We've got a rental firm that leases kit to ready-meal and catering kitchens, and they want a six-axis robot arm with a two-finger hand that lifts fried food out of a tray and lays it on plates. Think 1,200 a year. Pieces weigh up to 50 g and are up to 35 mm wide. They want one moved every nine seconds, with tray and plate up to 120° apart, repeating within half a millimetre. The arm is in the 2 kg class, measured at the tool flange, and its wrist centre must reach at least 450 mm from the waist axis. The waist should turn 200° or more each way.

These units get shipped, dropped into new lines and driven into their end stops by beginners. A full-speed run into a stop mustn't break a casting, and a power cut mustn't let the arm sag. One person has to lift it, so 25 kg at most with the hand. It stands between conveyors: base no wider than 200 mm, on four M8 in a 135 mm square. The flange is ISO 9409-1-31.5-4-M5, because renters bring other hands, and a fitter should swap ours in ten minutes with hex keys. The rooms are dry and have no compressed air. The arm gets a damp cloth, never a hose, so IP30 will do, but nothing from the hand's drive may drip on the food.

It runs off our existing cabinet: six 200 V servo amplifiers, 24 V and the stop circuit. Aim for a build cost under €6,000. We assemble and machine in house, and have regular suppliers for sheet metal, forgings, plastics, castings, extrusions, printed parts, circuit boards and turned work.

---

**1. What the load asks of each joint**

The worst case is the arm stretched level with 2 kg at the flange. I choose links of 230 mm and 270 mm, with a 50 mm elbow offset. The wrist centre then reaches 230 + √(270² + 50²) = 505 mm, and the flange lies 70 mm further out.

- Shoulder: the payload alone asks 2 × 9.81 × 0.575 = 11.3 N m. With the weight of arm and hand I estimate 37 N m, against 40 rated.
- Elbow: an estimated 16 N m, against 20 rated.
- Wrist pitch: 1 kg at the finger tips, 0.22 m from the axis, asks 2.2 N m, and wrist and hand about 1.3 more. The joint is rated 5. With 2 kg at the tips it would need about 5.7, so the tips are limited to 1 kg.

**2. Gears without play, motors beside them**

A planetary gear with 5 arcminutes of play at the shoulder would move the flange 0.8 mm, which already breaks the half-millimetre target. All six axes therefore get strain wave reducers with crossed roller output bearings.

A shoulder motor in line with its reducer loses on room. The reducer enters the 96 mm barrel by 7 mm, the motor is 66 mm long and the opposite bearing's boss takes 12 mm. That leaves 11 mm in which the wires must turn from the axis into the arm. So each motor sits off its reducer's axis and drives it by a toothed belt, whose ratio also trims the speed on all axes but the tool's.

| Axis | Motor | Total reduction | Rated / peak N m | Speed |
|---|---|---|---|---|
| Waist | 200 W | 117 | 24 / 72 | 300°/s |
| Shoulder | 100 W | 240 | 40 / 92 | 150°/s |
| Elbow | 80 W | 120 | 20 / 54 | 300°/s |
| Roll | 50 W | 80 | 5.2 / 15 | 450°/s |
| Pitch | 30 W | 80 | 5 / 11 | 450°/s |
| Tool | 30 W | 50 | 3.2 / 8.3 | 720°/s |

The shoulder motor gives 0.32 N m at 3,000 rpm. Times 240 that is 76 N m, so 40 N m needs 52% efficiency. Its reducer is rated 47 N m and 123 peak.

**3. A base that fits between conveyors**

A 60 mm waist motor on the flank, level with the 95 mm reducer, would reach at least 107 mm from the axis, past the 100 mm allowed. It stands upright under the reducer instead, 40 mm behind the axis. Over both side covers the base is 178 mm wide.

**4. Forks at shoulder, elbow and wrist**

A one-sided joint has fewer pieces, but puts the whole tilting load on one reducer bearing. I support each of these joints on both sides: reducer on the left, ball bearing on the right. The reducer fixes the link along the axis. The ball bearing's outer ring slides on a wave washer, so tolerances don't clamp the fork. At shoulder and elbow the bearing sits on a hollow trunnion with a 24 mm bore, which is also the way for the wires.

**5. A short wrist**

A tool motor in line would need 46 mm, and its reducer 34, before any flange. The whole distance from pitch axis to flange is 70 mm, and a 40 mm motor can't straddle the axis between the pitch joint's two sides. So the tool and pitch motors lie across the forearm, 80 and 123 mm behind the wrist. A cross shaft and two mitre gears carry the tool drive over the pitch axis. Pitch then turns the tool slightly, and the controller has to cancel it.

**6. Stops for beginners, brakes for power cuts**

The waist turns 480° in all, so a fixed pair of lugs can't stop it. One lug pushes a loose TPU dog round to a second lug. I estimate that the dog takes the loaded arm's 19 J at full speed.

At the shoulder, the head of an M10 screw runs in a track between TPU buffers. Peak torque presses it with 92 / 0.049 = 1.9 kN, over about 14.7 × 8 mm: 16 MPa. The elbow has a 10 mm steel pin and the same kind of buffers.

Shoulder, elbow and pitch have spring-applied brakes. Roll has none: its seals drag with about 0.09 N m, or 4.5 N m after the 50 to 1 reducer, against some 3.5 N m of load.

**7. Wires inside, hand cable outside**

Two bundles of loose fine-stranded PTFE wires, power and signals, run through the first four joints. The waist twists them 240° over 160 mm, or 1,500° a metre; the shoulder reaches 2,000. A jacketed cable doesn't suit that twist. The hand's cable runs outside in saddles, so a change of hand doesn't open the arm.

**8. A hand over open food**

Without compressed air the hand is electric. A stepper turns a right- and left-hand screw, which moves both jaws along one miniature rail. The fingers open to 42 mm. Holding 50 g at 1 g of acceleration with a friction of 0.25 takes 0.05 × 19.6 / 0.5 = 2 N a finger. The drive can give 40 N at each jaw, so its current can be turned down for soft food.

The nuts run dry, the rail has food-grade grease, and an acetal tray with walls all round lies under both. Frame and finger brackets are stainless, the fingers acetal.

**9. Making 1,200 a year within the cost**

- *Seven structural housings:* sand cast in A356. Milling them from solid wastes most of the block, and pressure die casting doesn't allow the sand cores that five of them need. They get 1° of draft and 1.5 mm of stock on machined faces.
- *Covers:* injection moulded ABS with walls of about 2 mm, flame-retardant on the arm. Left and right share a mould at base, cheek, neck and forearm.
- *Motor plates, stays, lids:* laser-cut steel, bent where needed. Slots in the motor plates tension the belts.
- *Trunnions, cartridge, tubes, flange:* turned. One trunnion serves shoulder and elbow.
- *Dog and buffers:* moulded TPU.
- *Bought:* reducers, motors, belts, pulleys, bearings, mitre gears, rail, grip drive, connectors.

**10. Assembly and service**

1. Press dowels and wire tubes into the bare links, so that no reducer bearing takes the force.
2. Fit the waist drive, dog and shoulder to the base.
3. Slide the upper arm, with its shoulder drive, into the left ear. Close the fork with the side plate and trunnion.
4. Add elbow, roll drive, forearm and wrist, then the forearm's motors.
5. Thread the harnesses with bare contacts, then push these into their housings.
6. Set the axes with gauge pins and close the covers.
7. Build the hand on the bench and fit it last.

Belts are reached by taking off covers.

**11. Check against the brief**

- *2 kg at the flange:* not shown. The shoulder's 37 of 40 N m leaves only about 8% on an estimated weight. This torque must be worked out again from weighed parts, and the gear maker must confirm the short-cup ratings; then the loaded arm is to be tested.
- *450 mm reach:* met, 505 mm, and still 459 mm if the elbow has to stop 60° short of straight.
- *Waist 200° each way:* met, 240°.
- *35 mm pieces of 50 g:* met, 42 mm opening, and 40 N at each jaw against the 2 N needed.
- *Nine seconds a piece:* to be tested. At full speed 120° of waist takes 0.4 s plus ramps.
- *Half a millimetre:* to be tested.
- *25 kg:* met, 19.9 kg with an estimated hand.
- *200 mm base, M8 square, tool flange:* met, 178 mm over the covers, four 9 mm holes on a 135 mm square, and four M5 on a 31.5 mm circle with a 40 mm pilot.
- *Existing cabinet:* missed in part. The arm uses its six amplifiers, 24 V and stop circuit, but the encoders also need 5 V and the hand a stepper driver. A box with a 5 V converter and this driver must be added on the cabinet's 24 V, whose spare current is to be checked.
- *Full-speed run into a stop:* missed in part. The waist dog is sized for it by estimate only; the shoulder and elbow buffers are sized for peak torque, not for a full-speed crash. Roll, pitch and tool have no hard stops, only the controller's limits. Shoulder and elbow need longer buffers, sized for full-speed energy with the motor still pushing; the waist dog needs the same sum. Pitch needs buffered stops, and so does roll, whose 200° each way must come down to less than one turn in all; the tool has no casting to hit. Shoulder, elbow and pitch must stop before arm or hand meets a casting, which costs range.
- *No sag:* missed in part. Brakes hold three axes; roll and tool have none and rely on drag. Drag falls as seals run in, so the roll motor needs a spring-applied brake too. The elbow's back must grow to hold it, and the arm then can't stretch quite straight; how far it must grow, and what range that costs, has to be worked out. The tool's drag must be measured against the most off-centre load allowed; if it falls short, that motor needs a brake as well.
- *Ten-minute hand change:* to be tested. Two M4 and a plug free the hand, and four M5 its adapter. The cable's clip takes one more M4, whose thread is an insert pressed into the shell from inside: a loose nut there would drop into the closed hand.
- *IP30:* to be tested on the arm; missed on the hand, which is open below for its jaws. Shutters that follow the jaws would be dear and the hand carries only 24 V, so I ask the buyer: may IP30 end at the flange?
- *No drips:* to be tested.
- *€6,000:* not costed. Castings, shared moulds and shared pieces serve it; five special reducers and motors with bodies built for this arm work against it, and must be priced before release.
- *Shipping:* to be tested, with the arm packed as it will travel.

Other trade-offs: the wires' twist has no life test behind it. They carry 200 V and the castings' earth, so they must pass one before any arm is leased. With this hand on, pitch is limited to −90° to +95°. While the waist is within 85° of straight ahead, the shoulder must stay above −113° to clear the base's rear corners.

The model that follows doesn't have these changes yet. The stops, the roll brake, the shoulder's torque, the tool's drag, the box for 5 V and the stepper driver, the wires' life test, the prices of the special reducers and motors, and the buyer's answer on IP30 hold up its release.

design.py (build123d, millimetres) builds the pieces and their assembly, and ends with product, the parts list, where each made piece names the folder of its shop programs. Its other words: bodies: what moves as one, the first standing still; joins: how the copies of a body hold; joints: a tree, each at 0 in the pose drawn; stops: copies that meet at the end of a range; couples: gears, screws, belts and cables; followers: pushed along until they touch; order: each copy with the way it comes from, and how far; show: about six seconds of the product at work; stands: false if it is held, hung or bolted down; mounted: what a wall, door or bench holds; pushed: stays until it is moved on; yearly: how many are made in a year; spec: the ratings, loads, sizes and flows of such a product; drives: what moves each axis; tools: tool points with their payload; harnesses: wires and cables with their ends, holds and runs, cut to length. Part 1 of 5:

FILE: design.py
"""Six-axis arm of the 2 kg class with an electric two-finger hand, for plating food.

Each link is built in its own frame: x forward, y to the robot's left, z up. Outlines are
lists of (u, v, radius), wrapped anticlockwise by tangents; a negative radius is hollow.
"""
import math
from collections import namedtuple
from functools import cache

from build123d import *


# ---------------------------------------------------------------- axes and pose
SHOULDER_HEIGHT, UPPER_LENGTH, ELBOW_OFFSET, FORE_LENGTH, WRIST_LENGTH = 295, 230, 50, 270, 70
POSE = {"J1": 0, "J2": 21, "J3": 104, "J4": 0, "J5": 55, "J6": 0}
RANGE = {"J1": (-240, 240), "J2": (-120, 120), "J3": (0, 160), "J4": (-200, 200), "J5": (-120, 120), "J6": (-360, 360)}

# ---------------------------------------------------------------- shop sizes
DRAFT = 1  # degrees, on castings and mouldings
STOCK = 1.5  # left on cast faces that are machined
SKIN, CORNER = 2, 1  # wall of the covers, and the radius of their inside corners
SHUT_OFF = 3  # degrees, on the edges of a cover's openings, where the halves of its mould shut on each other
PLATE, TAPPED_PLATE = 2, 3  # motor plates; sheet that carries M3 threads
LEAD_IN, PILOT, GLUE_LINE = 0.5, 2, 0.1
PLAY, PRESS, FIT = 0.04, 0.04, 0.02  # off a pilot; onto a tube that is pressed in; interference of bearings and dowels
LIGHT_FIT = 0.01  # interference of the wrist's small bearings; those of the fast cross shaft have C3 clearance, so that they run free when pressed in
DOWEL, DOWEL_LENGTH, DOWEL_GAP = 5, {3: 6, 4: 8, 5: 12, 10: 30}, 0.5  # gap: under a dowel in a blind hole
PITCH, SOCKET_PITCH = {2.5: 0.45, 3: 0.5, 4: 0.7, 5: 0.8, 6: 1, 8: 1.25, 10: 1.5}, {12: 1, 16: 1.5}
CLEAR = {2.5: 2.9, 3: 3.4, 4: 4.5, 5: 5.5, 6: 6.6, 8: 9}
COUNTERSINK = 6.8  # for ISO 10642 M3
WELL, WELL_FLOOR, COVER_BOSS = 6.4, 2, 10.4  # sunk seat of a cover's screw
TENSION, J2_TENSION = 2, 4  # travel of a motor plate in its slots

# ---------------------------------------------------------------- bought drive parts
Reducer = namedtuple("Reducer", "kind size ratio torque peak cup face od flange pcd screws m sunk back_d back front_d out out_d out_pcd out_screws out_m shaft tail bore grams")
# J1 is a stock unit. The others have the stock flexspline and wave generator, whose pitch circle is the size in tenths of an inch.
# In place of the stock circular spline with its own bolt ring, their maker cuts the teeth in the steel housing, which has this arm's sizes.
# A unit is as long as its output flange (face), its flexspline (cup) and its input cover together. J2, J3 and J5 have room for a short cup only,
# which bears 70% of a long one's torque, so they are one size up. Rated and peak torque are those of the cup that is drawn.
REDUCER = {  # z = 0 is the flange's input side; out: the output face; tail: the end of the input shaft
    "J1": Reducer("hollow", 20, 100, 40, 82, 29, 9, 95, 8, 84, 12, 3, 0, 74, 25.5, 74, 19, 62, 46, 8, 4, 26, 31.5, 21, 1334),
    "J2": Reducer("special short-cup", 25, 160, 47, 123, 17, 10, 92, 7, 84, 12, 3, 0, 76, 7, 76, 28, 60, 38, 12, 4, 8, 19, 0, 1150),
    "J3": Reducer("special short-cup", 20, 100, 28, 57, 14, 7, 76, 5, 69, 12, 3, -1, 0, 0, 62, 26, 48, 30, 8, 4, 8, 7.5, 0, 570),
    "J4": Reducer("special hollow", 14, 50, 5.4, 18, 23.5, 8, 62, 6, 55, 8, 3, 1, 48, 26, 48, 11, 40, 30, 8, 3, 18, 32.5, 14, 490),
    "J5": Reducer("special short-cup", 14, 100, 5.4, 19, 11, 5, 56, 4, 49.5, 6, 2.5, -1, 0, 0, 43, 20, 32, 19, 6, 3, 6, 6, 0, 220),
    "J6": Reducer("special shaft", 11, 50, 3.5, 8.3, 22, 7, 50, 6, 42, 6, 3, 1, 35, 22, 35, 12, 24, 13, 4, 3, 6, 38, 0, 240)}
# The J4 unit's bearing carries the forearm alone. Its rollers run on a circle of 41 and bear 3.8 kN: 78 N m, of which two thirds are allowed.
# Forearm, hand and payload ask 13 N m of it at rest, and 42 at the peak torque of J3.
J4_MOMENT = 52
HOLLOW_END = {"J1": (34, 27.5), "J4": (27, 20.5)}  # input end of a hollow shaft: diameter, circle of six M3
SEAL = {"J1": 75.5, "J2": 77, "J3": 62.6, "J4": 48.6, "J6": 36}  # bore of the 1 mm O-ring in the flange
Motor = namedtuple("Motor", "watts frame stator brake shaft reach grams")
# The motors have standard faces on short bodies that are built for this arm.
MOTOR = {"Waist": Motor(200, 60, 65.5, 0, 11, 24, 990), "Shoulder": Motor(100, 60, 34, 18, 8, 15, 950), "Elbow": Motor(80, 40, 44, 22, 8, 13, 640),
         "Roll": Motor(50, 40, 37, 0, 6, 11, 390), "Wrist": Motor(30, 40, 32, 0, 6, 14, 330)}
MOTOR_FACE = {60: (50, 70, 4, 4), 40: (30, 46, 2, 3)}  # standard servo faces: pilot, bolt circle, screws, thread
MOTOR_OF = {"J1": "Waist", "J2": "Shoulder", "J3": "Elbow", "J4": "Roll", "J5": "Wrist", "J6": "Wrist"}
ENCODER_LENGTH, BRAKE_LENGTH, FLAT = 14, 18, 0.5
# Every pulley stands on a shoulder. Shafts of 8 and 11 have a key and a set screw; those of 6 have two set screws on two flats.
KEY = {8: (2, 6, 1.2), 11: (4, 8, 2.5)}  # DIN 6885, by shaft: side, length, depth in the shaft
Belt = namedtuple("Belt", "pitch width teeth driven driver lift")  # lift: from the motor's face to the middle of the belt
BELT = {"J1": Belt(3, 9, 66, 42, 36, 17), "J2": Belt(3, 9, 76, 36, 24, 9.8), "J3": Belt(3, 6, 86, 24, 20, 9),
        "J4": Belt(2, 4, 74, 48, 30, 8), "J5": Belt(2, 4, 150, 24, 30, 11), "J6": Belt(2, 4, 110, 30, 30, 11), "Brake": Belt(2, 4, 74, 30, 30, 6)}
TOOTH = {3: (0.38, 1.28, 1.9, 0.8), 2: (0.25, 0.76, 1.2, 0.4)}  # by pitch: pitch line over the tips, groove depth, groove width, belt's back
MITRE_MODULE, MITRE_TEETH, MITRE_BACK, MITRE_SCREW = 0.8, 20, 16, 12.5
BEARING = {"6806": (30, 42, 7), "6803": (17, 26, 5), "686": (6, 13, 5)}
# The reducer's bearing fixes each link. The ball bearing opposite is pressed on its journal; its outer ring slides in the seat, on a wave washer.
WAVE_WASHER = {"6806": (35, 41.6, 0.5, 2, 75), "6803": (21.4, 25.6, 0.3, 1.4, 40)}  # bore, diameter, sheet, fitted height (half the free one), N

# ---------------------------------------------------------------- end stops and origins
# A round steel lug meets the hollow face of a buffer of 95 Shore A polyurethane. The drives' peak torques press these faces with 15 to 17 MPa
# J2 and J3 have a buffer in each end of a track; at that pressure they give 1.2 and 3.7 degrees, and the castings are still apart.
# J1 turns more than once round: its lug pushes a loose dog round the reducer, up to a second lug in the base. The dog is the buffer:
# it takes the 19 J of the loaded arm at full speed in 19 mm, a fifth of its length, at 2 kN.
STOP_R, OVERRUN = {"J1": 55, "J2": 49, "J3": 31}, {"J1": 2, "J2": 1, "J3": 1.5}  # radius of the track; degrees from the controller's limit to the buffer
LUG, LUG_THREAD, LUG_BOSS = {"J1": 13, "J2": 16, "J3": 10}, {"J1": 8, "J2": 10}, (20, 14)  # two screw heads and a pin; the J2 screw's boss: diameter, height
TRACK, TRACK_DEPTH, BUFFER = {"J2": 17, "J3": 11}, {"J2": 8.5, "J3": 13}, {"J2": 5, "J3": 10}  # buffer: from the lug to the end of the track
DOG, CRADLE = (14, 16), 0.3  # dog: width, height; depth of a buffer's hollow, as a part of the lug
DOG_GROOVE = (2, 11, 4.5)  # cores the dog out from below: width, depth, wall at its ends
STOP_PLATE, STOP_SCREWS, STOP_TURN = (8, 10), [(33, -14), (33, 14)], -15  # steel plate on the cheek that carries the J3 pin: radius round the pin, thickness
ORIGIN_PIN = {"J1": 5, "J2": 5, "J3": 5, "J4": 5, "J5": 3}  # gauge pins that hold an axis at 0; J6 is set by the flange's dowel hole
OUTPUT_DOWEL = {"J1": (4, 23), "J2": (4, 12), "J3": (4, 16), "J4": (3, 15), "J5": (3, 10.5), "J6": (3, 8)}  # diameter, radius

# ---------------------------------------------------------------- base
BASE_TOP, BASE_R, BASE_HALF, BASE_BACK, BASE_WALL = 173, 81, 67, -83, 10
FOOT_HALF, FOOT_FRONT, FOOT_THICK, FOOT_BOLTS = 80, 82, 14, 135  # four M8 on a square
NICHE, NICHE_FRONT, NICHE_TOP = 58, -51, 62  # room over the rear bolts, with a flat floor for an ISO 7089 washer
J1_SEAT, J1_WELL, DECK = 157, 125, 11  # the well holds the reducer and the stop dog
HATCH = (-76, 56, -50, 50, 16)  # opening in the underside
HATCH_SEAT, HATCH_DEPTH = (-80, 66, -61, 61, 22), 5
POST_CIRCLE, POST_LENGTH, J1_PLATE = 64, 25, 3  # the J1 motor plate hangs on three posts
FLANK_AT, FLANK_SIZE, FLANK_DEPTH, FLANK_BEVEL = (-18, 118), (112, 104), 22, 18  # covers on the flanks
BELT_WINDOW, WIRE_WINDOW = (-18, 114, 66, 56), (14, 88, 22, 30)  # x, z, width, height
SOCKET_Y, SOCKET_Z, SOCKET_WINDOW, PANEL = 44, 100, (22, 56), (124, 90)
BOARD_AT, BOARD, BOARD_HOLES, BOARD_LIFT = (-34, 88), (42, 36, 1.6), ((-16, -13), (4, 13)), 3
CELLS_AT, CELL_HOLDER, CELL_PITCH = (-20, 141), (58, 48, 13), 15.5

# ---------------------------------------------------------------- shoulder
TURRET_R, TURRET_BOTTOM, TURRET_FLOOR, TURRET_TOP, TURRET_WALL = 78, 174, 182, 220, 7
TURRET_EDGE = 3
RIDGE, SLOPE = 0, 30  # the turret falls away behind this line, so that the arm can lean back
EAR = [(0, SHOULDER_HEIGHT, 61), (-16, 231, 34), (16, 231, 34)]
EAR_IN, EAR_SEAT, EAR_PLATE, EAR_OUT, EAR_WALL = 50, 60, 68, 82, 8  # distances from the middle
SEAT_HALF, SEAT_BOTTOM, SEAT_TOP = 59, 196, 233  # where the side plate is bolted on
TRUNNION_SEAT, CHANNEL, CHANNEL_BOTTOM, CHANNEL_TOP = 56, 24, 202, 225
TURRET_HATCH, LID = 58, (41, 40, 68, 1)  # lid: front leg, rear leg, width, thickness
CAP = (56, 32, 13)  # foot, top, height

# ---------------------------------------------------------------- upper arm (origin on J2, z toward J3)
COLUMN = [(0, 0, 60), (69, 59, -30), (-3, 166, 3), (-51.5, 150, 6)]
COLUMN_HALF, COLUMN_WALL = 48, 5.5
CHEEK = [(0, 0, 46), (-10, -102, 22), (10, -102, 22)]  # about J3
CHEEK_LEAN, CHEEK_IN, CHEEK_OUT, CHEEK_COVER = 18, 43.5, 50, 16
CHEEK_BLEND, CHEEK_PAD = 4, (25, 16, 1.5)  # between cheek and column; pad on the rim for the origin mark: degrees, length, height
BARREL_THREADS = (-30, (-12, 22))  # for a user's bracket: y, heights
CHEEK_BACK = -59.5  # between the cheeks, so that the arm clears the turret when it lies on its buffer
ELBOW_SWING = (-20, 234, 66.5)  # room for the back of the elbow
J2_BELT_LEAN, J3_WINDOW = 16, 44
BACK_WINDOW, BACK_RIB, BACK_SEAT, BRACKET_SEAT = (34, 99, 42), 18, -56.5, -51  # window: from z, to z, half width
HAND_HOLE = (-17, BACK_WINDOW[0] - BACK_RIB)  # second window, for the J2 belt, the motor's plugs and the tie: from z, to z
BACK_COVER, BACK_SHEET, BRACKET_FOOT, BRACKET_PITCH = (0, -18, 89, 139), 1.2, (20, 94), 80
SEAT_RUN_OUT, RIB_LAP = 7, 3  # the bracket's milled seat runs out into the hand hole; the upper rib goes on past its other end
BELT_RELIEF = (24, 1.5)  # in the wall over the J2 motor's pulley, so that the belt passes: radius, depth
ARM_BAR = (8, 45, 7.5, 16)  # cast bar across the barrel: diameter, slope, distance from the axis, y
CLEAT = (10, 16, 6, 9)  # on the bar, for the harnesses' ties: width of its neck and its head, thickness, half length
TRUNNION = (62, 3, 53, 44, 24)  # flange, its thickness, bolt circle, pilot, bore
BEARING_LIP, BEARING_BOSS = 38.5, 12  # behind the support bearings of J2 and J3: bore, height of the boss
TIE_PATH = [(-66, 111), (-24, 104), (-6, 107), (20, 127)]  # the tie round the column

# ---------------------------------------------------------------- elbow (origin on J3)
ELBOW_FRONT, ELBOW_HALF, ELBOW_WALL, ELBOW_EDGE = 47, 42, 5, 7
BEVEL = 10  # runs over the elbow's cover, the elbow and the neck
ELBOW_RIB, RIB_SHIFT = (0, 45, -15, 15, 4), (5, -1.5)  # rib on the cover; its crown is the dome, shifted
ELBOW_BACK = (4, 20, 64)
ELBOW_SIDE = [ELBOW_BACK, (-39, -6, 15), (0, 0, 40), (52, 8, -8), (70, 16, 0), (70, 84, 0)]
ELBOW_TOP = [ELBOW_BACK, *((ELBOW_BACK[0] + u, ELBOW_BACK[1] + v, ELBOW_BACK[2]) for u, v in ((40, -80), (120, 0)))]  # the bevelled edges
SEAM_LEAN, SEAM_HEIGHT = 53, 26  # the cover's seam: lean, and distance from the middle of the round back
ELBOW_COVER_SCREWS = [(47, -27), (47, 27), (-47, -27), (-47, 27)]
ELBOW_PAD, PAD_HEIGHT = [(0, 0, 0), (-25, -19, 11), (-25, -45, 0), (45, -45, 0), (45, 37, 0), (17, 26, 11)], 17  # behind the stop's track
ELBOW_THREAD = (42, 0, 83.5)  # for a user's cable clamp
J4_BELT_X, J4_LUG = 10, (28.5, 47)

# ---------------------------------------------------------------- forearm (origin at the wrist centre)
FORE_HALF, FORE_COVER, FORE_SEAM = 34, 10, -150
FORE_SIDE = [(0, 0, FORE_HALF), (FORE_SEAM + 6, 28, 6), (FORE_SEAM + 6, -28, 6)]
NECK_BACK, NECK_WALL, NECK_HALF, NECK_COVER_BACK = -214, 9, 31, -221.5
NECK_GAP = 0.7  # between the rear wall of the neck's covers and the J4 reducer's flange
FORK_HALF, FORK_ROOT, FORK_SEAT, FORK_HOLE = 26, -50, 31, 38
MOTOR_FLOOR, MOTOR_POCKET, MOTOR_WINDOW, MOTOR_EARS = 27, (-57, 30.5), (-198, -57, 21), 25.5
FORE_TIE, FORE_RIM_Z = -160, 26  # where the harness is tied on the J4 axis; middle of the window's rim
FORE_VENTS = [(-83, -24), (-83, 24)]
FORE_PLUGS = [(-108, 0), (-98, 0)]  # screws in two spare threads underneath
FORE_COVER_SCREWS = [(-50, -27), (-50, 27), (-143, -27), (-143, 27)]
NOSE_SCREW, NECK_SCREW, HAND_SOCKET_X, NECK_PAD = 17.5, -209.5, -164, 28

# ---------------------------------------------------------------- wrist (the tool points down)
WRIST_R, WRIST_HALF, NOSE_D, NOSE = 27, 25, 51, 46
CARTRIDGE = (40, 21, 33, 26)  # flange, its seat from the middle, bolt circle, spigot
WRIST_WEB = 12
CARRIER_RELIEF = 0.8  # chamfer on the bearing carrier's bore, which clears the flange of the cross shaft's pulley
FLANGE = (40, 31.5, 20, 5)  # ISO 9409-1-31.5-4-M5: pilot, bolt circle, recess, dowel
FLANGE_PLAY = 0.02  # off the pilot, to the middle of the standard's h8

# ---------------------------------------------------------------- hand (origin on the flange's face)
# The hand comes off whole: two M4, reached through the slot beside the drip tray, hold it on the dowels of its adapter.
BOX_ENDS, BOX_HALF, BOX_TOP, BOX_BOTTOM, SHELL_DRAFT, SHELL_GAP, BOX_SLOT = (-89, 62), 32, 18, -49, 0.6, 0.1, 45.4
WRIST_WELL, V_RING, SIDE_RIB = 52, 57, (7, 2.6, 1.5, 29)  # hole round the wrist, and the lip that closes it; rib: z, width, height, half length
ADAPTER_D, ADAPTER, HAND_DOWEL, ADAPTER_GROOVE = 50, 8, 4, (8, 1)  # groove over the rail's screws: width, depth
# On each side of the adapter one round fit centres, spigot or dowel, and a diamond pin clocks; it is relieved toward the round fit.
DIAMOND = {HAND_DOWEL: (HAND_DOWEL - FIT, TAPPED_PLATE, 0.8), DOWEL: (DOWEL - FIT, DOWEL_LENGTH[DOWEL] / 2, 1.2)}  # head: diameter, length, width of its lands
SHANK, SHANK_LENGTH = {HAND_DOWEL: 5, DOWEL: 6}, ADAPTER - 0.2  # wider than the head, so that flange and frame shut the pin in
FRAME_HALF, FRAME_WIDTH, FRAME_LEG, BUSH_SEAT, DRIVER_HOLE, SCREW_WAY = 56, 52, 37.3, 8, 3.5, 6
SPINDLE_Z, RAIL, RAIL_HEIGHT, RAIL_PITCH = -31, (100, 9, 6.5), 10, 20  # miniature rail 9
CARRIAGE_HOLES, JAW, NUT_NECK, HOLDER_SCREWS = (10, 15), (18, 44, 29), 9, 38
JAW_HEAD, NUT_FLOAT = (32, 13), 0.15  # the jaw's narrow top: width, height; play round the lead nut
TRAY_ENDS, TRAY, TRAY_Z = (-50, FRAME_HALF - TAPPED_PLATE), (31, 7, 1.5, 6), -46.3  # closed pan under screw, rail and carriages: width, height, wall, end wall
TRAY_SCREWS = [(-5, -42), (5, -42)]
JAW_X, JAW_TRAVEL = 27, (-12, 9)  # the fingers close fully, and open to 42
HOLDER = (-14.5, 19, 6, JAW[1], 38)  # from the jaw's middle: inner face, outer face above and below; width, height
FINGER, FINGER_X, FINGER_BRACKET = (18, 62, 5), -10, (6, 20, JAW[1], TAPPED_PLATE)  # x: the finger's back; bracket: heel, leg, width, thickness
BOX_SCREWS, END_SCREWS, INSERT = [(y, z) for y in (-21, 21) for z in (-22, -38)], [(-21, -30), (21, -30)], (4, 4)
CABLE_ENTRY, TOOL_CABLE, SADDLE_PITCH, CHEEK_SADDLE = (-70, -4), 7, 34, 16
SADDLE_Z = (203, 347)
SADDLE_SCREWS = [(s * SADDLE_PITCH / 2, z) for z in SADDLE_Z for s in (-1, 1)]
EAR_SCREWS = [(s * x, z) for x, z in ((37.5, 335), (52, 272), (36, 211)) for s in (-1, 1)]
CHEEK_SCREWS = [(0, 40), (-36, -30), (36, -30), (-27, -96), (27, -96)]

# ---------------------------------------------------------------- frames
UP, DOWN, LEFT, RIGHT, FRONT, BACK = Rot(0, 0, 0), Rot(180, 0, 0), Rot(-90, 0, 0), Rot(90, 0, 0), Rot(0, 90, 0), Rot(0, -90, 0)
SIDEWAYS, ABOUT_FACE = Rot(0, 0, 90), Rot(0, 0, 180)
ON, UNDER = (Align.CENTER, Align.CENTER, Align.MIN), (Align.CENTER, Align.CENTER, Align.MAX)
J2_AXIS = Pos(0, 0, SHOULDER_HEIGHT)
CHEEKS = Pos(0, 0, UPPER_LENGTH) * Rot(0, CHEEK_LEAN, 0)  # in the upper arm
SEAM = Pos(ELBOW_BACK[0], 0, ELBOW_BACK[1]) * Rot(0, -SEAM_LEAN, 0) * Pos(0, 0, SEAM_HEIGHT)  # in the elbow
LINK = {"base": Rot(0, 0, -POSE["J1"]), "shoulder": UP, "upper arm": J2_AXIS * Rot(0, POSE["J2"], 0)}
LINK["elbow"] = LINK["upper arm"] * Pos(0, 0, UPPER_LENGTH) * Rot(0, POSE["J3"] - 90, 0)
LINK["forearm"] = LINK["elbow"] * Pos(FORE_LENGTH, 0, ELBOW_OFFSET) * Rot(POSE["J4"], 0, 0)
LINK["wrist"] = LINK["forearm"] * Rot(0, POSE["J5"] - 90, 0)
LINK["hand"] = LINK["wrist"] * Pos(0, 0, -WRIST_LENGTH) * Rot(0, 0, -POSE["J6"])


def frame(origin, x, z):
    return Plane(origin, x, z).location


def rise(z):
    return Pos(0, 0, z)


def spots(at, points):
    return [at * Pos(*p) for p in points]


def ring(at, pcd, count, start=0):
    return [at * Rot(0, 0, start + 360 * k / count) * Pos(pcd / 2, 0) for k in range(count)]


def corners(dx, dy):
    return [(i * dx / 2, j * dy / 2) for i in (-1, 1) for j in (-1, 1)]


def lifted(places, z):
    return [at * rise(z) for at in places]


def pitch_radius(pitch, teeth):
    return pitch * teeth / (2 * math.pi)


def centres(stage):
    """The distance between two pulleys that makes their belt taut."""
    b = BELT[stage]
    free = b.pitch * (b.teeth - (b.driven + b.driver) / 2)
    return (free + math.sqrt(free ** 2 - 8 * pitch_radius(b.pitch, b.driven - b.driver) ** 2)) / 4


# Each drive in the frame of the link that carries it. A reducer's z points to its output; a belt stage
# has its origin in the driven pulley, x toward the motor and z along the motor's shaft.
CARRIER = {"J1": "base", "J2": "upper arm", "J3": "upper arm", "J4": "elbow", "J5": "forearm", "J6": "forearm", "Brake": "forearm"}
REDUCER_LINK = {**CARRIER, "J6": "wrist"}
REDUCER_AT = {"J1": rise(J1_SEAT), "J2": Pos(0, COLUMN_HALF, 0) * LEFT,
              "J3": CHEEKS * Pos(0, CHEEK_OUT + REDUCER["J3"].flange, 0) * RIGHT, "J4": Pos(ELBOW_FRONT, 0, ELBOW_OFFSET) * FRONT,
              "J5": Pos(0, FORK_SEAT + REDUCER["J5"].flange, 0) * RIGHT, "J6": rise(-NOSE) * DOWN}
J1_PLATE_Z = J1_SEAT - REDUCER["J1"].back - POST_LENGTH - J1_PLATE
J2_MOTOR_Y = 25
STAGE = {"J1": rise(J1_PLATE_Z + BELT["J1"].lift) * ABOUT_FACE,
         "J2": Rot(0, -J2_BELT_LEAN, 0) * frame((0, J2_MOTOR_Y + BELT["J2"].lift, 0), (0, 0, 1), (0, 1, 0)),
         "J3": CHEEKS * frame((0, CHEEK_OUT + BELT["J3"].lift, 0), (0, 0, -1), (0, 1, 0)),
         "J4": Pos(J4_BELT_X, 0, ELBOW_OFFSET) * FRONT,
         "J5": frame((0, MOTOR_FLOOR + BELT["J5"].lift, 0), (-1, 0, 0), (0, 1, 0)),
         "J6": frame((0, -MOTOR_FLOOR - BELT["J6"].lift, 0), (-1, 0, 0), (0, -1, 0))}
STAGE["Brake"] = STAGE["J5"] * Pos(centres("J5"), 0, BELT["Brake"].lift - BELT["J5"].lift)
ROTOR_AT = {j: STAGE[j] * Pos(centres(j), 0, -BELT[j].lift) for j in STAGE}
MOTOR_AT = {**ROTOR_AT, "J1": ROTOR_AT["J1"] * Rot(0, 0, -90), "J2": ROTOR_AT["J2"] * Rot(0, 0, 180 + J2_BELT_LEAN)}
# Output faces, in the frame of the link that is bolted to them
OUTPUT_LINK = {"J1": "shoulder", "J2": "shoulder", "J3": "elbow", "J4": "forearm", "J5": "wrist", "J6": "hand"}
OUTPUT_AT = {"J1": rise(J1_SEAT + REDUCER["J1"].out), "J2": J2_AXIS * Pos(0, COLUMN_HALF + REDUCER["J2"].out, 0) * LEFT,
             "J3": Pos(0, CHEEK_OUT + REDUCER["J3"].flange - REDUCER["J3"].out, 0) * RIGHT,
             "J4": Pos(ELBOW_FRONT + REDUCER["J4"].out - FORE_LENGTH, 0, 0) * FRONT,
             "J5": REDUCER_AT["J5"] * rise(REDUCER["J5"].out), "J6": rise(WRIST_LENGTH - NOSE - REDUCER["J6"].out) * DOWN}
OUTPUT_WEB = {"J1": 6, "J2": 6, "J3": 4, "J4": 7, "J5": 3, "J6": 5}  # metal under the output screws

# ---------------------------------------------------------------- hole patterns that two pieces share
HATCH_SCREWS = spots(rise(HATCH_DEPTH) * DOWN * Pos(-7, 0), corners(80, 111))
PANEL_AT = frame((BASE_BACK, 0, SOCKET_Z), (0, -1, 0), (-1, 0, 0))
PANEL_SCREWS = corners(104, 76)
SOCKET_SCREWS, EARTH_AT, RING = [(0, -23), (0, 23)], (0, 24), 0.8  # ring: thickness of an earth terminal
FLANKS = [Pos(FLANK_AT[0], -BASE_HALF, FLANK_AT[1]) * RIGHT, Pos(FLANK_AT[0], BASE_HALF, FLANK_AT[1]) * ABOUT_FACE * RIGHT]
FLANK_SCREWS = [(-47, -4), (47, -4)]
BOARD_SEAT, CELL_SEAT = (Pos(x, -BASE_HALF, z) * RIGHT for x, z in (BOARD_AT, CELLS_AT))
CELL_SCREWS = [(-CELL_HOLDER[0] / 2 - 4, 0), (CELL_HOLDER[0] / 2 + 4, 0)]
POSTS = ring(UP, POST_CIRCLE, 4, -90)[:3]
SEAT = Pos(0, -EAR_SEAT, 0) * RIGHT
SEAT_SCREWS, SEAT_DOWELS = [(-50, 205), (50, 205), (-54, 224), (54, 224)], [(-26, 226), (26, 226)]
SLOPE_AT, LID_SCREWS = Pos(RIDGE, 0, TURRET_TOP) * Rot(0, -SLOPE, 0), [(-34, -24), (-34, 24)]  # on the slope, where a driver passes the upper arm
TRANSPORT_HOLES, CAP_AT = spots(rise(TURRET_TOP), [(60, -26), (60, 26)]), J2_AXIS * Pos(0, EAR_OUT, 0) * LEFT
EAR_TOP = Pos(0, (EAR_IN + EAR_OUT) / 2, SHOULDER_HEIGHT + EAR[0][2])  # thread for a user's cable clamp
CHEEK_FACES = [CHEEKS * Pos(0, -CHEEK_OUT, 0) * RIGHT, CHEEKS * Pos(0, CHEEK_OUT, 0) * ABOUT_FACE * RIGHT]
CLIP_BORE, CLIP_BAND, CLIP_LEG = {"Shoulder clip": 6, "Cheek clip": 5, "Hand clip": TOOL_CABLE}, 1.2, 8
CLIP_PAIRS = {"Shoulder clip": Pos(0, -EAR_PLATE, CHANNEL_TOP + 5) * RIGHT, "Cheek clip": CHEEK_FACES[0] * Pos(0, -54)}  # back to back, for power and signals
CLIP_AT = {**{name: ring(at, CLIP_BORE[name] + 3, 2, 180) for name, at in CLIP_PAIRS.items()},
           "Hand clip": [rise(BOX_TOP) * Rot(0, SHELL_DRAFT, 0) * Pos(46, 18) * Rot(0, 0, 225)]}
CLIP_SCREWS = {name: [at * Pos(CLIP_BORE[name] / 2 + CLIP_LEG, 0) for at in places] for name, places in CLIP_AT.items()}
J2_TRUNNION, J3_TRUNNION = J2_AXIS * Pos(0, -TRUNNION_SEAT, 0) * RIGHT, CHEEK_FACES[0] * Rot(0, 0, STOP_TURN)
J2_MOTOR = MOTOR_AT["J2"].position
BACK_AT = frame((BACK_SEAT, 0, (BACK_WINDOW[0] + BACK_WINDOW[1]) / 2), (0, -1, 0), (-1, 0, 0))
BACK_SCREWS = corners(70, 75)
BRACKET_SCREWS = spots(frame((BRACKET_SEAT, J2_MOTOR_Y - 13, round(J2_MOTOR.Z)), (0, 0, 1), (-1, 0, 0)), [(-BRACKET_PITCH / 2, 0), (BRACKET_PITCH / 2, 0)])
PLATE_EARS = {"J3": [(-30, -22), (-30, 22)], "J4": [(round(ELBOW_OFFSET - centres("J4") - J4_LUG[1], 1), s * J4_LUG[0]) for s in (-1, 1)],
              **dict.fromkeys(("J5", "J6", "Brake"), [(0, -MOTOR_EARS), (0, MOTOR_EARS)])}
EARTHS = {"base": Pos(-10, BASE_HALF, 77) * LEFT,  # a bare M4 thread in each link that holds 200 V
          "shoulder": Pos(-36, -EAR_PLATE, 241) * RIGHT, "upper arm": CHEEK_FACES[0] * Pos(-27, -46),
          "elbow": Pos(J4_BELT_X - BELT["J4"].lift + PLATE, -J4_LUG[0], J4_LUG[1] + 14) * BACK, "forearm": Pos(NECK_BACK + 6, -MOTOR_FLOOR, 20) * RIGHT}
ROLL_STAY_SCREWS = spots(Pos(FORE_TIE, -MOTOR_FLOOR, -FORE_RIM_Z) * RIGHT, [(0, 0), (-14, 0)])
FORE_FACES = [Pos(0, -FORE_HALF, 0) * RIGHT, Pos(0, FORE_HALF, 0) * LEFT]
FORK_SEATS = [Pos(0, -FORK_SEAT, 0) * RIGHT, Pos(0, FORK_SEAT, 0) * LEFT]
HAND_SOCKET, HAND_SOCKET_SCREWS = Pos(HAND_SOCKET_X, 0, FORE_HALF), [(0, -10), (0, 10)]
SADDLE_EARS = [(-SADDLE_PITCH / 2, 0), (SADDLE_PITCH / 2, 0)]
FORE_SADDLE = Pos(-112, 0, FORE_HALF) * Rot(0, 0, -90)
CARTRIDGE_AT = Pos(0, -CARTRIDGE[1], 0) * RIGHT
FRAME_SCREWS, FRAME_DOWELS = [(0, -19.5), (0, 19.5)], [(7, -20), (7, 20)]
RAIL_HOLES = [(k * RAIL_PITCH, 0) for k in range(-2, 3)]
RAIL_AT = rise(-ADAPTER - TAPPED_PLATE) * DOWN
GRIP_MOTOR_AT = Pos(-FRAME_HALF, 0, SPINDLE_Z) * FRONT
JAWS = [turn * Pos(JAW_X, 0, -ADAPTER - TAPPED_PLATE - RAIL_HEIGHT) for turn in (UP, ABOUT_FACE)]
FINGER_SCREWS = (12, 21)  # below the holder


def arc_angle(j, chord):
    return 2 * math.degrees(math.asin(chord / 2 / STOP_R[j]))


# Tracks lie in the base, the side plate and the elbow: the origin is on the floor, and x points to the middle of the track.
LUG_AT = {"J1": Pos(-STOP_R["J1"], 0, TURRET_BOTTOM) * DOWN, "J2": Pos(0, -COLUMN_HALF, -STOP_R["J2"]) * RIGHT, "J3": J3_TRUNNION * Pos(STOP_R["J3"], 0)}
BASE_LUG = Pos(-STOP_R["J1"], 0, J1_SEAT)
TRACK_AT = {"J1": rise(J1_SEAT), "J2": J2_AXIS * frame((0, -EAR_IN - TRACK_DEPTH["J2"], 0), (0, 0, -1), (0, 1, 0)),
            "J3": Pos(0, TRACK_DEPTH["J3"] - ELBOW_HALF, 0) * RIGHT * Rot(0, 0, sum(RANGE["J3"]) / 2 - 90 - CHEEK_LEAN + STOP_TURN)}
LUG_SWING = {j: (RANGE[j][1] - RANGE[j][0]) / 2 + OVERRUN[j] for j in LUG}  # each way
TRACK_HALF = {j: LUG_SWING[j] + arc_angle(j, BUFFER[j] + (LUG[j] - TRACK[j]) / 2) for j in TRACK}
DOG_TRAVEL = LUG_SWING["J1"] / 2
DOG_HALF = 180 - DOG_TRAVEL
# Origin holes: in the link that the pin goes through, and in the link that it enters. The J4 pin lies against the milled side of the forearm.
J1_ORIGIN, J2_ORIGIN, J3_ORIGIN, J5_ORIGIN = Pos(-70, 0), Pos(-19, 0, -50), Pos(12, 0, -45), 30.5
ORIGIN_HOLES = {"J1": (J1_ORIGIN * rise(TURRET_BOTTOM) * DOWN, J1_ORIGIN * rise(BASE_TOP)),
                "J2": (J2_AXIS * J2_ORIGIN * Pos(0, EAR_IN, 0) * RIGHT, J2_ORIGIN * Pos(0, COLUMN_HALF, 0) * LEFT),
                "J3": (J3_ORIGIN * Pos(0, CHEEK_OUT, UPPER_LENGTH) * LEFT, Rot(0, 90, 0) * J3_ORIGIN * Pos(0, ELBOW_HALF, 0) * LEFT),
                "J4": (REDUCER_AT["J4"] * Pos(22, -MOTOR_FLOOR - ORIGIN_PIN["J4"] / 2),),
                "J5": (FORE_FACES[0] * Pos(J5_ORIGIN, 0), Pos(0, -WRIST_HALF, -J5_ORIGIN) * RIGHT)}


def flange_holes(j, at=None):
    r = REDUCER[j]
    return ring(at or REDUCER_AT[j], r.pcd, r.screws, 180 / r.screws)


def output_holes(j):
    return ring(OUTPUT_AT[j] * rise(OUTPUT_WEB[j]), REDUCER[j].out_pcd, REDUCER[j].out_screws)


def output_dowel(j, at=None):
    return (at or OUTPUT_AT[j]) * Rot(0, 0, 180 / REDUCER[j].out_screws) * Pos(OUTPUT_DOWEL[j][1], 0)


def trunnion_holes(at):
    return ring(at, TRUNNION[2], 4, 45)


def cartridge_holes(at):
    return ring(at, CARTRIDGE[2], 4, 45)


def tool_holes(at):
    return ring(at, FLANGE[1], 4, 45)


def pulley_holes(at, j):
    return ring(at, HOLLOW_END[j][1], 6)


# ---------------------------------------------------------------- features
def lean(height, draft=DRAFT):
    return abs(height) * math.tan(math.radians(draft))


def inset(outline, by):
    return [(u, v, r - by) for u, v, r in outline]


def oblong(u0, u1, v0, v1, r):
    return [(u1 - r, v1 - r, r), (u0 + r, v1 - r, r), (u0 + r, v0 + r, r), (u1 - r, v0 + r, r)]


def wrapped(outline):
    """The face that tangents round the outline's circles enclose."""
    if len(outline) == 1:
        return Face(Wire.make_circle(outline[0][2], Plane(outline[0][:2])))
    runs = []
    for (u0, v0, r0), (u1, v1, r1) in zip(outline, outline[1:] + outline[:1]):
        way = math.atan2(v1 - v0, u1 - u0) - math.asin((r1 - r0) / math.hypot(u1 - u0, v1 - v0))
        along, out = Vector(math.cos(way), math.sin(way)), Vector(math.sin(way), -math.cos(way))
        runs.append((Vector(u0, v0) + out * r0, Vector(u1, v1) + out * r1, along))
    edges = []
    for (start, end, along), (following, _, _) in zip(runs, runs[1:] + runs[:1]):
        edges.append(Edge.make_line(start, end))
        if (following - end).length > 1e-6:
            edges.append(Edge.make_tangent_arc(end, along, following))
    return Face(Wire(edges))


def prism(outline, at, height, draft=0, edge=0):
    """The outline drawn from a place along its z, with draft, and with its far edge rounded."""
    with BuildPart() as body:
        extrude(wrapped(outline), amount=height, dir=(0, 0, 1), taper=draft)
        if edge:
            fillet(body.faces().sort_by(Axis.Z)[-1].edges(), edge)
    return at * body.part


def parted(outline, half, edge=0):
    """A body across y, with draft to both sides of the parting at y = 0."""
    with BuildPart() as body:
        add(prism(outline, RIGHT, half, DRAFT, edge))
        mirror(about=Plane.XZ)
    return body.part


def across(outline, y0, y1, edge=0):
    """A straight body from y0 to y1; cores have their edges rounded."""
    with BuildPart() as body:
        add(prism(outline, Pos(0, y1, 0) * RIGHT, y1 - y0))
        if edge:
            fillet(body.faces().filter_by(Axis.Y).edges(), edge)
    return body.part


def bevel(outline, half, wall=0, at=UP):
    """Bevels the edges of a body across y that has this outline and half width, or those of its hollow."""
    with BuildPart() as gauge:
        add(across(inset(outline, -2), -half - 2, half + 2))
        chamfer(gauge.faces().filter_by(Axis.Y).edges(), BEVEL + 4 + math.sqrt(2) * wall)
    add(at * gauge.part, mode=Mode.INTERSECT)


def turned(*profile):
    """A body of revolution about z, through (diameter, z) or (diameter, z, chamfer)."""
    points = []
    for k, p in enumerate(profile):
        here, neighbours = Vector(p[0] / 2, p[1]), (profile[k - 1], profile[(k + 1) % len(profile)])
        points += [here + (Vector(q[0] / 2, q[1]) - here).normalized() * p[2] for q in neighbours] if len(p) > 2 else [here]
    with BuildPart() as body:
        with BuildSketch(Plane.XZ):
            with BuildLine():
                Polyline(*points, close=True)
            make_face()
        revolve(axis=Axis.Z)
    return body.part


def cut(*bodies):
    add(list(bodies), mode=Mode.SUBTRACT)


def face_off(at, size=400):
    """Takes away all that stands above a machined face."""
    with Locations(at):
        Box(size, size, 100, align=ON, mode=Mode.SUBTRACT)


def bore(places, d, depth, lead_in=0):
    with Locations(*places):
        Cylinder(d / 2, depth, align=UNDER, mode=Mode.SUBTRACT)
        if lead_in:
            Cone(d / 2, d / 2 + lead_in, lead_in, align=UNDER, mode=Mode.SUBTRACT)


def spot_face(places, d, height):
    with Locations(*places):
        Cylinder(d / 2, height, align=ON, mode=Mode.SUBTRACT)


def tap(places, m, depth, pitches=3):
    """Blind threads, drilled so many pitches deeper."""
    core, drilled = m - PITCH[m], depth + pitches * PITCH[m]
    hole = turned((0, 0), (m, 0), (m, -depth), (core, -depth), (core, -drilled), (0, -drilled - 0.3 * core))
    cut(*(at * hole for at in places))


def ream(places, d, depth):
    """Blind holes for pins, drilled a little deeper."""
    core, drilled = d - 0.2, depth + 1
    cut(*(at * turned((0, 0), (d, 0), (d, -depth), (core, -depth), (core, -drilled), (0, -drilled - 0.3 * core)) for at in places))


def curved(radius, half_angle, width, height):
    """A round-ended bar along an arc about z, with its middle on x."""
    with BuildPart() as bar:
        with BuildSketch():
            SlotArc(Edge.make_circle(radius, start_angle=-half_angle, end_angle=half_angle), width)
        extrude(amount=height)
    return bar.part


def stop_track(j):
    cut(TRACK_AT[j] * curved(STOP_R[j], TRACK_HALF[j], TRACK[j], TRACK_DEPTH[j] + 1))


def output_mouth(j):
    return OUTPUT_AT[j] * rise(-PILOT) * DOWN


def output_seat(j):
    """Pilot, screw holes and dowel hole for a reducer's output. The dowel is pressed into the link, and slips into the reducer."""
    bore([output_mouth(j)], REDUCER[j].out_d, PILOT, LEAD_IN)
    bore(output_holes(j), CLEAR[REDUCER[j].out_m], OUTPUT_WEB[j])
    bore([output_dowel(j) * DOWN], OUTPUT_DOWEL[j][0] - FIT, OUTPUT_WEB[j])


def pins(points, d, z0, z1):
    """Drafted round bosses or wells that widen from z0 to z1."""
    return [Pos(*p) * turned((0, z0), (d, z0), (d + 2 * lean(z1 - z0), z1), (0, z1)) for p in points]


def screw_wells(points, top, seat=0):
    cut(*pins(points, WELL, seat + WELL_FLOOR, top + 1))
    cut(*pins(points, CLEAR[3], seat, seat + WELL_FLOOR))


def cover_room(inside, points, top, seat=0):
    """The hollow of a cover, less the bosses round its screw wells."""
    with BuildPart() as room:
        add(inside)
        cut(*pins(points, COVER_BOSS, seat, top))
    return room.part


# ---------------------------------------------------------------- base
def base_plan(wall, z0, z1, edge=0):
    """The round-fronted body, `wall` inside its cast faces."""
    r, half, back = BASE_R - wall, BASE_HALF + 4.5 - wall, BASE_BACK - 4.5 + wall
    with BuildPart() as body:
        add(prism([(0, 0, r), (-150, 0, r)], rise(z0), z1 - z0, DRAFT, edge))
        add(prism(oblong(back, 120, -half, half, 9), rise(z0), z1 - z0, DRAFT, edge), mode=Mode.INTERSECT)
    return body.part


@cache
def base_skin():
    with BuildPart() as skin:
        add(base_plan(0, 0, BASE_TOP + STOCK))
        add(prism(oblong(BASE_BACK - 5, FOOT_FRONT, -FOOT_HALF, FOOT_HALF, 10), rise(-STOCK), FOOT_THICK + STOCK, DRAFT))
    return skin.part


@cache
def base_room():
    with BuildPart() as room:
        add(base_plan(BASE_WALL, FOOT_THICK - 2, J1_SEAT - DECK, 4))
        for s in (-1, 1):  # walls behind the niches
            cut(prism(oblong(-110, NICHE_FRONT + 6, -20, 20, 12), Pos(0, s * (NICHE + 14), 0), NICHE_TOP + 6, edge=5))
        add(prism(oblong(*HATCH), rise(-5), FOOT_THICK + 5))
        bore_d, well = REDUCER["J1"].back_d - 2 * STOCK, J1_WELL - 2 * STOCK
        add(turned((0, 130), (bore_d, 130), (bore_d, J1_SEAT + STOCK), (well, J1_SEAT + STOCK), (well, BASE_TOP + 5), (0, BASE_TOP + 5)))
    return room.part


@cache
def base_casting():
    with BuildPart() as casting:
        add(base_skin())
        cut(base_room())
    return casting.part


def window(u, v, width, height, r=7):
    return oblong(u - width / 2, u + width / 2, v - height / 2, v + height / 2, r)


HATCH_OUTLINE = oblong(*HATCH_SEAT)
NICHE_OUTLINE = oblong(-110, NICHE_FRONT, FOOT_THICK - 1, NICHE_TOP - 4, 7)
FOOT_HOLES, EARTH_HOLE = spots(DOWN, corners(FOOT_BOLTS, FOOT_BOLTS)), 18
SOCKET_OUTLINES = [window(s * SOCKET_Y, 0, *SOCKET_WINDOW) for s in (-1, 1)]
FLANK_THREADS = [spots(FLANKS[0], FLANK_SCREWS) + spots(BOARD_SEAT, BOARD_HOLES) + spots(CELL_SEAT, CELL_SCREWS), spots(FLANKS[1], FLANK_SCREWS)]


def make_base():
    r = REDUCER["J1"]
    with BuildPart() as base:
        add(base_casting())
        for face in (DOWN, rise(BASE_TOP), PANEL_AT):
            face_off(face)
        for s in (-1, 1):
            cut(across(oblong(-110, 110, NICHE_TOP, 200, 0), *sorted((s * BASE_HALF, s * 90))))
            cut(across(NICHE_OUTLINE, *sorted((s * NICHE, s * 90))))
        bore(FOOT_HOLES, CLEAR[8], FOOT_THICK)
        cut(prism(HATCH_OUTLINE, UP, HATCH_DEPTH))
        bore(HATCH_SCREWS, 4, FOOT_THICK - HATCH_DEPTH)
        bore([rise(BASE_TOP)], J1_WELL, BASE_TOP - J1_SEAT)
        bore([rise(J1_SEAT)], r.back_d, DECK, LEAD_IN)
        tap(flange_holes("J1"), r.m, 7)
        bore([BASE_LUG], LUG_THREAD["J1"], DECK)
        ream(ORIGIN_HOLES["J1"][1:], ORIGIN_PIN["J1"], 8)
        cut(across(window(*BELT_WINDOW), BASE_HALF - 10, BASE_HALF), across(window(*WIRE_WINDOW), -BASE_HALF, 10 - BASE_HALF))
        cut(*(prism(outline, PANEL_AT * rise(-10), 10) for outline in SOCKET_OUTLINES))
        bore(spots(PANEL_AT, [EARTH_AT]), EARTH_HOLE, 10)
        tap(spots(PANEL_AT, PANEL_SCREWS), 4, 10)
        bore(FLANK_THREADS[0] + FLANK_THREADS[1], 3, 10)
        bore([EARTHS["base"]], 4, 10)
    return base.part


# ---------------------------------------------------------------- shoulder
def above_turret(down=0):
    """Side outline of all that lies above the turret's top and slope, lowered by `down`."""
    x, z = RIDGE + down * math.tan(math.radians(SLOPE / 2)), TURRET_TOP - down
    return [(100, z, 0), (100, 400, 0), (x - 100, 400, 0), (x - 100, z - lean(100, SLOPE), 0), (x + lean(TURRET_EDGE, SLOPE / 2), z - TURRET_EDGE, -TURRET_EDGE)]


@cache
def shoulder_skin():
    low, ledge, seat = TURRET_BOTTOM - STOCK, SEAT_BOTTOM + STOCK, EAR_SEAT + STOCK
    with BuildPart() as skin:
        with BuildSketch(Plane.YZ):  # seen from the front, with draft from the parting
            Polygon((0, low - lean(80)), (80, low), (80, TURRET_TOP - lean(30)), (EAR_IN, TURRET_TOP), (-seat, TURRET_TOP),
                    (-seat, ledge), (-80, ledge - lean(20)), (-80, low), align=None)
        extrude(amount=90, both=True)
        add(prism([(0, 0, TURRET_R)], rise(low - 5), TURRET_TOP - low + 5.2, edge=TURRET_EDGE), mode=Mode.INTERSECT)
        cut(across(above_turret(), -EAR_IN, EAR_IN))
        add(prism(EAR, Pos(0, EAR_IN, 0) * ABOUT_FACE * RIGHT, EAR_OUT - EAR_IN, DRAFT, 6))
        add(prism(oblong(-SEAT_HALF, SEAT_HALF, SEAT_BOTTOM + 1, SEAT_TOP, 4), Pos(0, -EAR_IN, 0) * RIGHT, seat - EAR_IN, DRAFT))
        add(prism(oblong(-SEAT_HALF, SEAT_HALF, TURRET_TOP - 6, SEAT_TOP, 3), Pos(0, EAR_IN, 0) * ABOUT_FACE * RIGHT, EAR_SEAT - EAR_IN, DRAFT))  # pads at the ear's foot
        for z in (SADDLE_Z[0] + 5, SADDLE_Z[1] - 6):  # sunk seats for a user's cable saddles
            cut(prism([(-13, z, 3.5), (13, z, 3.5)], Pos(0, EAR_OUT, 0) * RIGHT, 1.5, 20))
    return skin.part


EAR_SPOT = REDUCER["J2"].front_d + 6  # milled face in the ear, over which the J2 reducer's housing turns


@cache
def shoulder_room():
    with BuildPart() as room:
        add(prism([(0, 0, TURRET_R - TURRET_WALL)], rise(TURRET_TOP) * DOWN, TURRET_TOP - TURRET_FLOOR - STOCK, edge=4))
        cut(across(above_turret(5), -90, 90), across(oblong(-100, -42, 150, 250, 0), -90, 90))
        face_off(Pos(0, -EAR_IN - 2, TURRET_TOP) * RIGHT)
        add(across(inset(EAR, EAR_WALL), EAR_IN + 6, EAR_OUT - EAR_WALL, 3))
        cut(prism([(0, 0, EAR_SPOT / 2 - 1)], output_mouth("J2"), STOCK, 10))
        add(across([(0, SHOULDER_HEIGHT, REDUCER["J2"].od / 2 + 3)], EAR_IN - 5, EAR_IN + 10))
        add(across(oblong(-CHANNEL / 2, CHANNEL / 2, CHANNEL_BOTTOM - 2, TURRET_TOP - 6, 5), -EAR_SEAT - 6, -EAR_IN - 1))
        add(prism([(0, 0, TURRET_HATCH / 2)], rise(TURRET_FLOOR + 5), 45))
    return room.part


@cache
def shoulder_casting():
    with BuildPart() as casting:
        add(shoulder_skin())
        cut(shoulder_room())
    return casting.part

def make_shoulder():
    with BuildPart() as shoulder:
        add(shoulder_casting())
        face_off(rise(TURRET_BOTTOM) * DOWN)
        cut(across(oblong(-90, 90, SEAT_BOTTOM, 260, 0), -90, -EAR_SEAT))
        spot_face([output_mouth("J2")], EAR_SPOT, 2 * STOCK)
        for j in ("J1", "J2"):
            output_seat(j)
        spot_face([rise(TURRET_FLOOR)], TURRET_HATCH - 2, 3)
        bore([rise(TURRET_FLOOR)], REDUCER["J1"].bore - 1, OUTPUT_WEB["J1"], LEAD_IN)
        bore([CAP_AT], 6, EAR_WALL)  # grease nipple
        bore(spots(SLOPE_AT, LID_SCREWS), 3, 6)
        bore(TRANSPORT_HOLES + [EAR_TOP], 4, 9)
        bore([LUG_AT["J1"]], LUG_THREAD["J1"], 20)
        bore(ORIGIN_HOLES["J1"][:1], ORIGIN_PIN["J1"], 15)
        bore(ORIGIN_HOLES["J2"][:1], ORIGIN_PIN["J2"], EAR_OUT - EAR_IN)
        tap(spots(SEAT, SEAT_SCREWS), 5, 12)
        bore(spots(SEAT, SEAT_DOWELS), DOWEL - FIT, EAR_SEAT - EAR_IN)
    return shoulder.part


@cache
def side_plate_casting():
    face = Pos(0, -EAR_PLATE - STOCK, 0) * ABOUT_FACE * RIGHT
    with BuildPart() as casting:
        add(prism(EAR, face, EAR_PLATE - EAR_IN + STOCK, DRAFT))
        cut(prism(oblong(-90, 90, 150, SEAT_TOP + 2, 5), Pos(0, -EAR_IN, 0) * RIGHT, EAR_SEAT - EAR_IN - STOCK, 3))
        add(prism(oblong(-SEAT_HALF, SEAT_HALF, SEAT_BOTTOM + 0.5, SEAT_TOP, 4), face, EAR_PLATE - EAR_SEAT + 2 * STOCK, DRAFT))
        cut(prism([(0, SHOULDER_HEIGHT, TRUNNION[3] / 2 - STOCK)], Pos(0, -EAR_IN, 0) * RIGHT, 25, 2))
    return casting.part


CHANNEL_OUTLINE = oblong(-CHANNEL / 2, CHANNEL / 2, CHANNEL_BOTTOM, CHANNEL_TOP, 7)
PLATE_FACE, PLATE_RECESS = Pos(0, -EAR_PLATE, 0) * RIGHT, TRUNNION[0] + 6
PLATE_THREADS = spots(PLATE_FACE, EAR_SCREWS + SADDLE_SCREWS)
OVER_TRACK = PLATE_THREADS[2:4]  # drilled a pitch less, so that the floor of the stop's track stays whole


def make_side_plate():
    with BuildPart() as plate:
        add(side_plate_casting())
        face_off(J2_AXIS * PLATE_FACE)
        cut(across(oblong(-90, 90, 150, SEAT_TOP + 1, 0), -EAR_SEAT, 0))
        spot_face([J2_TRUNNION], PLATE_RECESS, 20)
        bore([J2_TRUNNION], TRUNNION[3], 10, LEAD_IN)
        cut(across(CHANNEL_OUTLINE, -EAR_PLATE, -EAR_SEAT))
        bore(trunnion_holes(J2_TRUNNION), 3, 10)
        bore(spots(PLATE_FACE, SEAT_SCREWS), CLEAR[5], 10)
        bore(spots(PLATE_FACE, SEAT_DOWELS), DOWEL + FIT, 10)
        for at in PLATE_THREADS:
            tap([at], 3, 6.8, 2 if at in OVER_TRACK else 3)
        tap([EARTHS["shoulder"]], 4, 7.5)
        bore(CLIP_SCREWS["Shoulder clip"], 4, EAR_PLATE - EAR_SEAT)
        stop_track("J2")
    return plate.part


# ---------------------------------------------------------------- upper arm
@cache
def upper_arm_skin():
    with BuildPart() as skin:
        add(CHEEKS * parted(inset(CHEEK, -lean(CHEEK_OUT)), CHEEK_OUT + STOCK))
        turn, length, height = CHEEK_PAD
        add(CHEEKS * Rot(0, -turn, 0) * parted(window(CHEEK[0][2], 0, 2 * (height + lean(CHEEK_OUT)), length, 1.5), CHEEK_OUT + STOCK))
        cut(across([(100, 100, 0), (100, 300, 0), (-100, 300, 0), (-100, 190, 0), (-12, 190, 0), (17, 100, 0)], -CHEEK_IN, CHEEK_IN))
        cut(across(oblong(-100, CHEEK_BACK, 100, 200, 0), -CHEEK_IN, CHEEK_IN))
        add(parted(COLUMN, COLUMN_HALF, 2))
        cut(across([ELBOW_SWING], -CHEEK_IN, CHEEK_IN, CHEEK_BLEND))
        add(prism([(0, 0, REDUCER["J2"].od / 2 + 2)], Pos(0, COLUMN_HALF, 0) * LEFT, STOCK, 10))
        add(prism([(0, 0, LUG_BOSS[0] / 2 - 1)], LUG_AT["J2"], STOCK, 10))
    return skin.part


BAR_AT = Rot(0, -ARM_BAR[1], 0) * Pos(0, ARM_BAR[3] - CLEAT[3], 0)  # on the J2 axis over the cleat's neck, with x along the bar
BARREL_SEATS = [Pos(round(math.sqrt(COLUMN[0][2] ** 2 - z ** 2)) - 2, BARREL_THREADS[0], z) * FRONT for z in BARREL_THREADS[1]]
SPOT = 7  # spot face of a spare M3 thread


@cache
def upper_arm_room():
    inner, (z0, z1, half), (neck, head, thick, reach) = COLUMN_HALF - COLUMN_WALL, BACK_WINDOW, CLEAT
    with BuildPart() as room:
        add(across(inset(COLUMN[:2], COLUMN_WALL) + [(-7, 154, 5), (-47, 150, 5)], -inner, inner, 2))
        cut(across(inset([ELBOW_SWING], -4.5), -60, 60))
        cut(across(oblong(-70, BRACKET_SEAT + 8, z0 - BACK_RIB, z1 + BACK_RIB + RIB_LAP, 3), -60, 60))  # ribs that carry the J2 motor
        for ends in ((z0, z1), HAND_HOLE):
            add(prism(oblong(-half, half, *(z - BACK_AT.position.Z for z in ends), 4), BACK_AT * rise(-16), 26))
        add(across([(J2_MOTOR.X, J2_MOTOR.Z, BELT_RELIEF[0])], 0, inner + BELT_RELIEF[1], 3))
        cut(across([(0, 0, 27)], -60, BEARING_BOSS - COLUMN_HALF), prism([(0, 0, ARM_BAR[0] / 2)], BAR_AT * Pos(-60, reach, -ARM_BAR[2]) * FRONT, 120))
        cut(*(prism(outline, BAR_AT * rise(-3 - thick), thick) for outline in (window(0, 1, neck, 2 * reach, 2), window(0, 2 - reach, head, 5, 2))))
        cut(prism([(0, 0, LUG_BOSS[0] / 2)], LUG_AT["J2"] * DOWN, LUG_BOSS[1], edge=3), prism([(0, 0, 8)], ORIGIN_HOLES["J2"][1] * DOWN, 17, edge=3))
        cut(*(prism([(0, 0, 5)], at * DOWN, 10, edge=2) for at in BARREL_SEATS))
        add(across([(0, 0, REDUCER["J2"].back_d / 2 - STOCK)], J2_MOTOR_Y, 56))
        add(across([(0, 0, BEARING_LIP / 2 - STOCK)], -56, 0))
        add(rise(UPPER_LENGTH) * J3_ORIGIN * across([(0, 0, 5.5)], 0, CHEEK_IN + 1))  # dimple round the origin hole
        add(CHEEKS * across(window(0, -round(centres("J3")), J3_WINDOW, J3_WINDOW), -56, 56))
    return room.part


@cache
def upper_arm_casting():
    with BuildPart() as casting:
        add(upper_arm_skin())
        cut(upper_arm_room())
    return casting.part


def support_seat(half, wall):
    at = Pos(0, -half, 0) * RIGHT
    bore([at], BEARING["6806"][1], BEARING["6806"][2] + WAVE_WASHER["6806"][3], LEAD_IN)
    bore([at], BEARING_LIP, wall)


BACK_OUTLINE = inset(window(*BACK_COVER), -0.5)
BRACKET_OUTLINE = window(10 - J2_MOTOR_Y, -SEAT_RUN_OUT / 2, BRACKET_FOOT[0] + 8, BRACKET_FOOT[1] + 6 + SEAT_RUN_OUT, 5.5)
J2_FACE = REDUCER["J2"].od + 6
CHEEK_THREADS = [*CLIP_SCREWS["Cheek clip"], EARTHS["upper arm"], *spots(J3_TRUNNION, STOP_SCREWS)]
J3_THREADS = [at * rise(REDUCER["J3"].flange) * DOWN for at in flange_holes("J3")]


def make_upper_arm():
    with BuildPart() as arm:
        add(upper_arm_casting())
        for face in CHEEK_FACES:
            face_off(face)
        spot_face([REDUCER_AT["J2"]], J2_FACE, 5)
        bore([REDUCER_AT["J2"]], REDUCER["J2"].back_d, 8, LEAD_IN)
        bore(flange_holes("J2"), 3, 8)
        support_seat(COLUMN_HALF, BEARING_BOSS)
        bore([CHEEK_FACES[0]], TRUNNION[3], 8, LEAD_IN)
        bore([CHEEK_FACES[1]], REDUCER["J3"].front_d, 8, 0.3)
        bore(trunnion_holes(J3_TRUNNION) + J3_THREADS, 3, 8)
        tap([at for face in CHEEK_FACES for at in spots(face, CHEEK_SCREWS)], 3, 9)
        tap(spots(MOTOR_AT["J3"], PLATE_EARS["J3"]) + CHEEK_THREADS, 4, 9)
        cut(prism(BACK_OUTLINE, BACK_AT, 10), prism(BRACKET_OUTLINE, BACK_AT * rise(BACK_SEAT - BRACKET_SEAT), 10))
        tap(spots(BACK_AT, BACK_SCREWS), 3, 7)
        bore(BRACKET_SCREWS, 4, 10)
        spot_face([LUG_AT["J2"]], LUG_BOSS[0], 2 * STOCK)
        bore([LUG_AT["J2"]], LUG_THREAD["J2"], LUG_BOSS[1])
        bore([LUG_AT["J3"]], LUG["J3"] + FIT, 8)
        spot_face(BARREL_SEATS, SPOT, 5)
        tap(BARREL_SEATS, 3, 5)
        ream(ORIGIN_HOLES["J2"][1:], ORIGIN_PIN["J2"], 8)
        bore(ORIGIN_HOLES["J3"][:1], ORIGIN_PIN["J3"], 8)
    return arm.part


# ---------------------------------------------------------------- elbow
@cache
def elbow_skin():
    with BuildPart() as skin:
        add(parted(ELBOW_SIDE, ELBOW_HALF, ELBOW_EDGE))
        bevel(ELBOW_TOP, ELBOW_HALF)
        stock = STOCK + lean(ELBOW_HALF)
        add(parted(oblong(-100, ELBOW_FRONT + stock, -100, 100, 0), 50), mode=Mode.INTERSECT)
        add(SEAM * parted(oblong(-150, 150, -150, stock, 0), 50), mode=Mode.INTERSECT)
    return skin.part
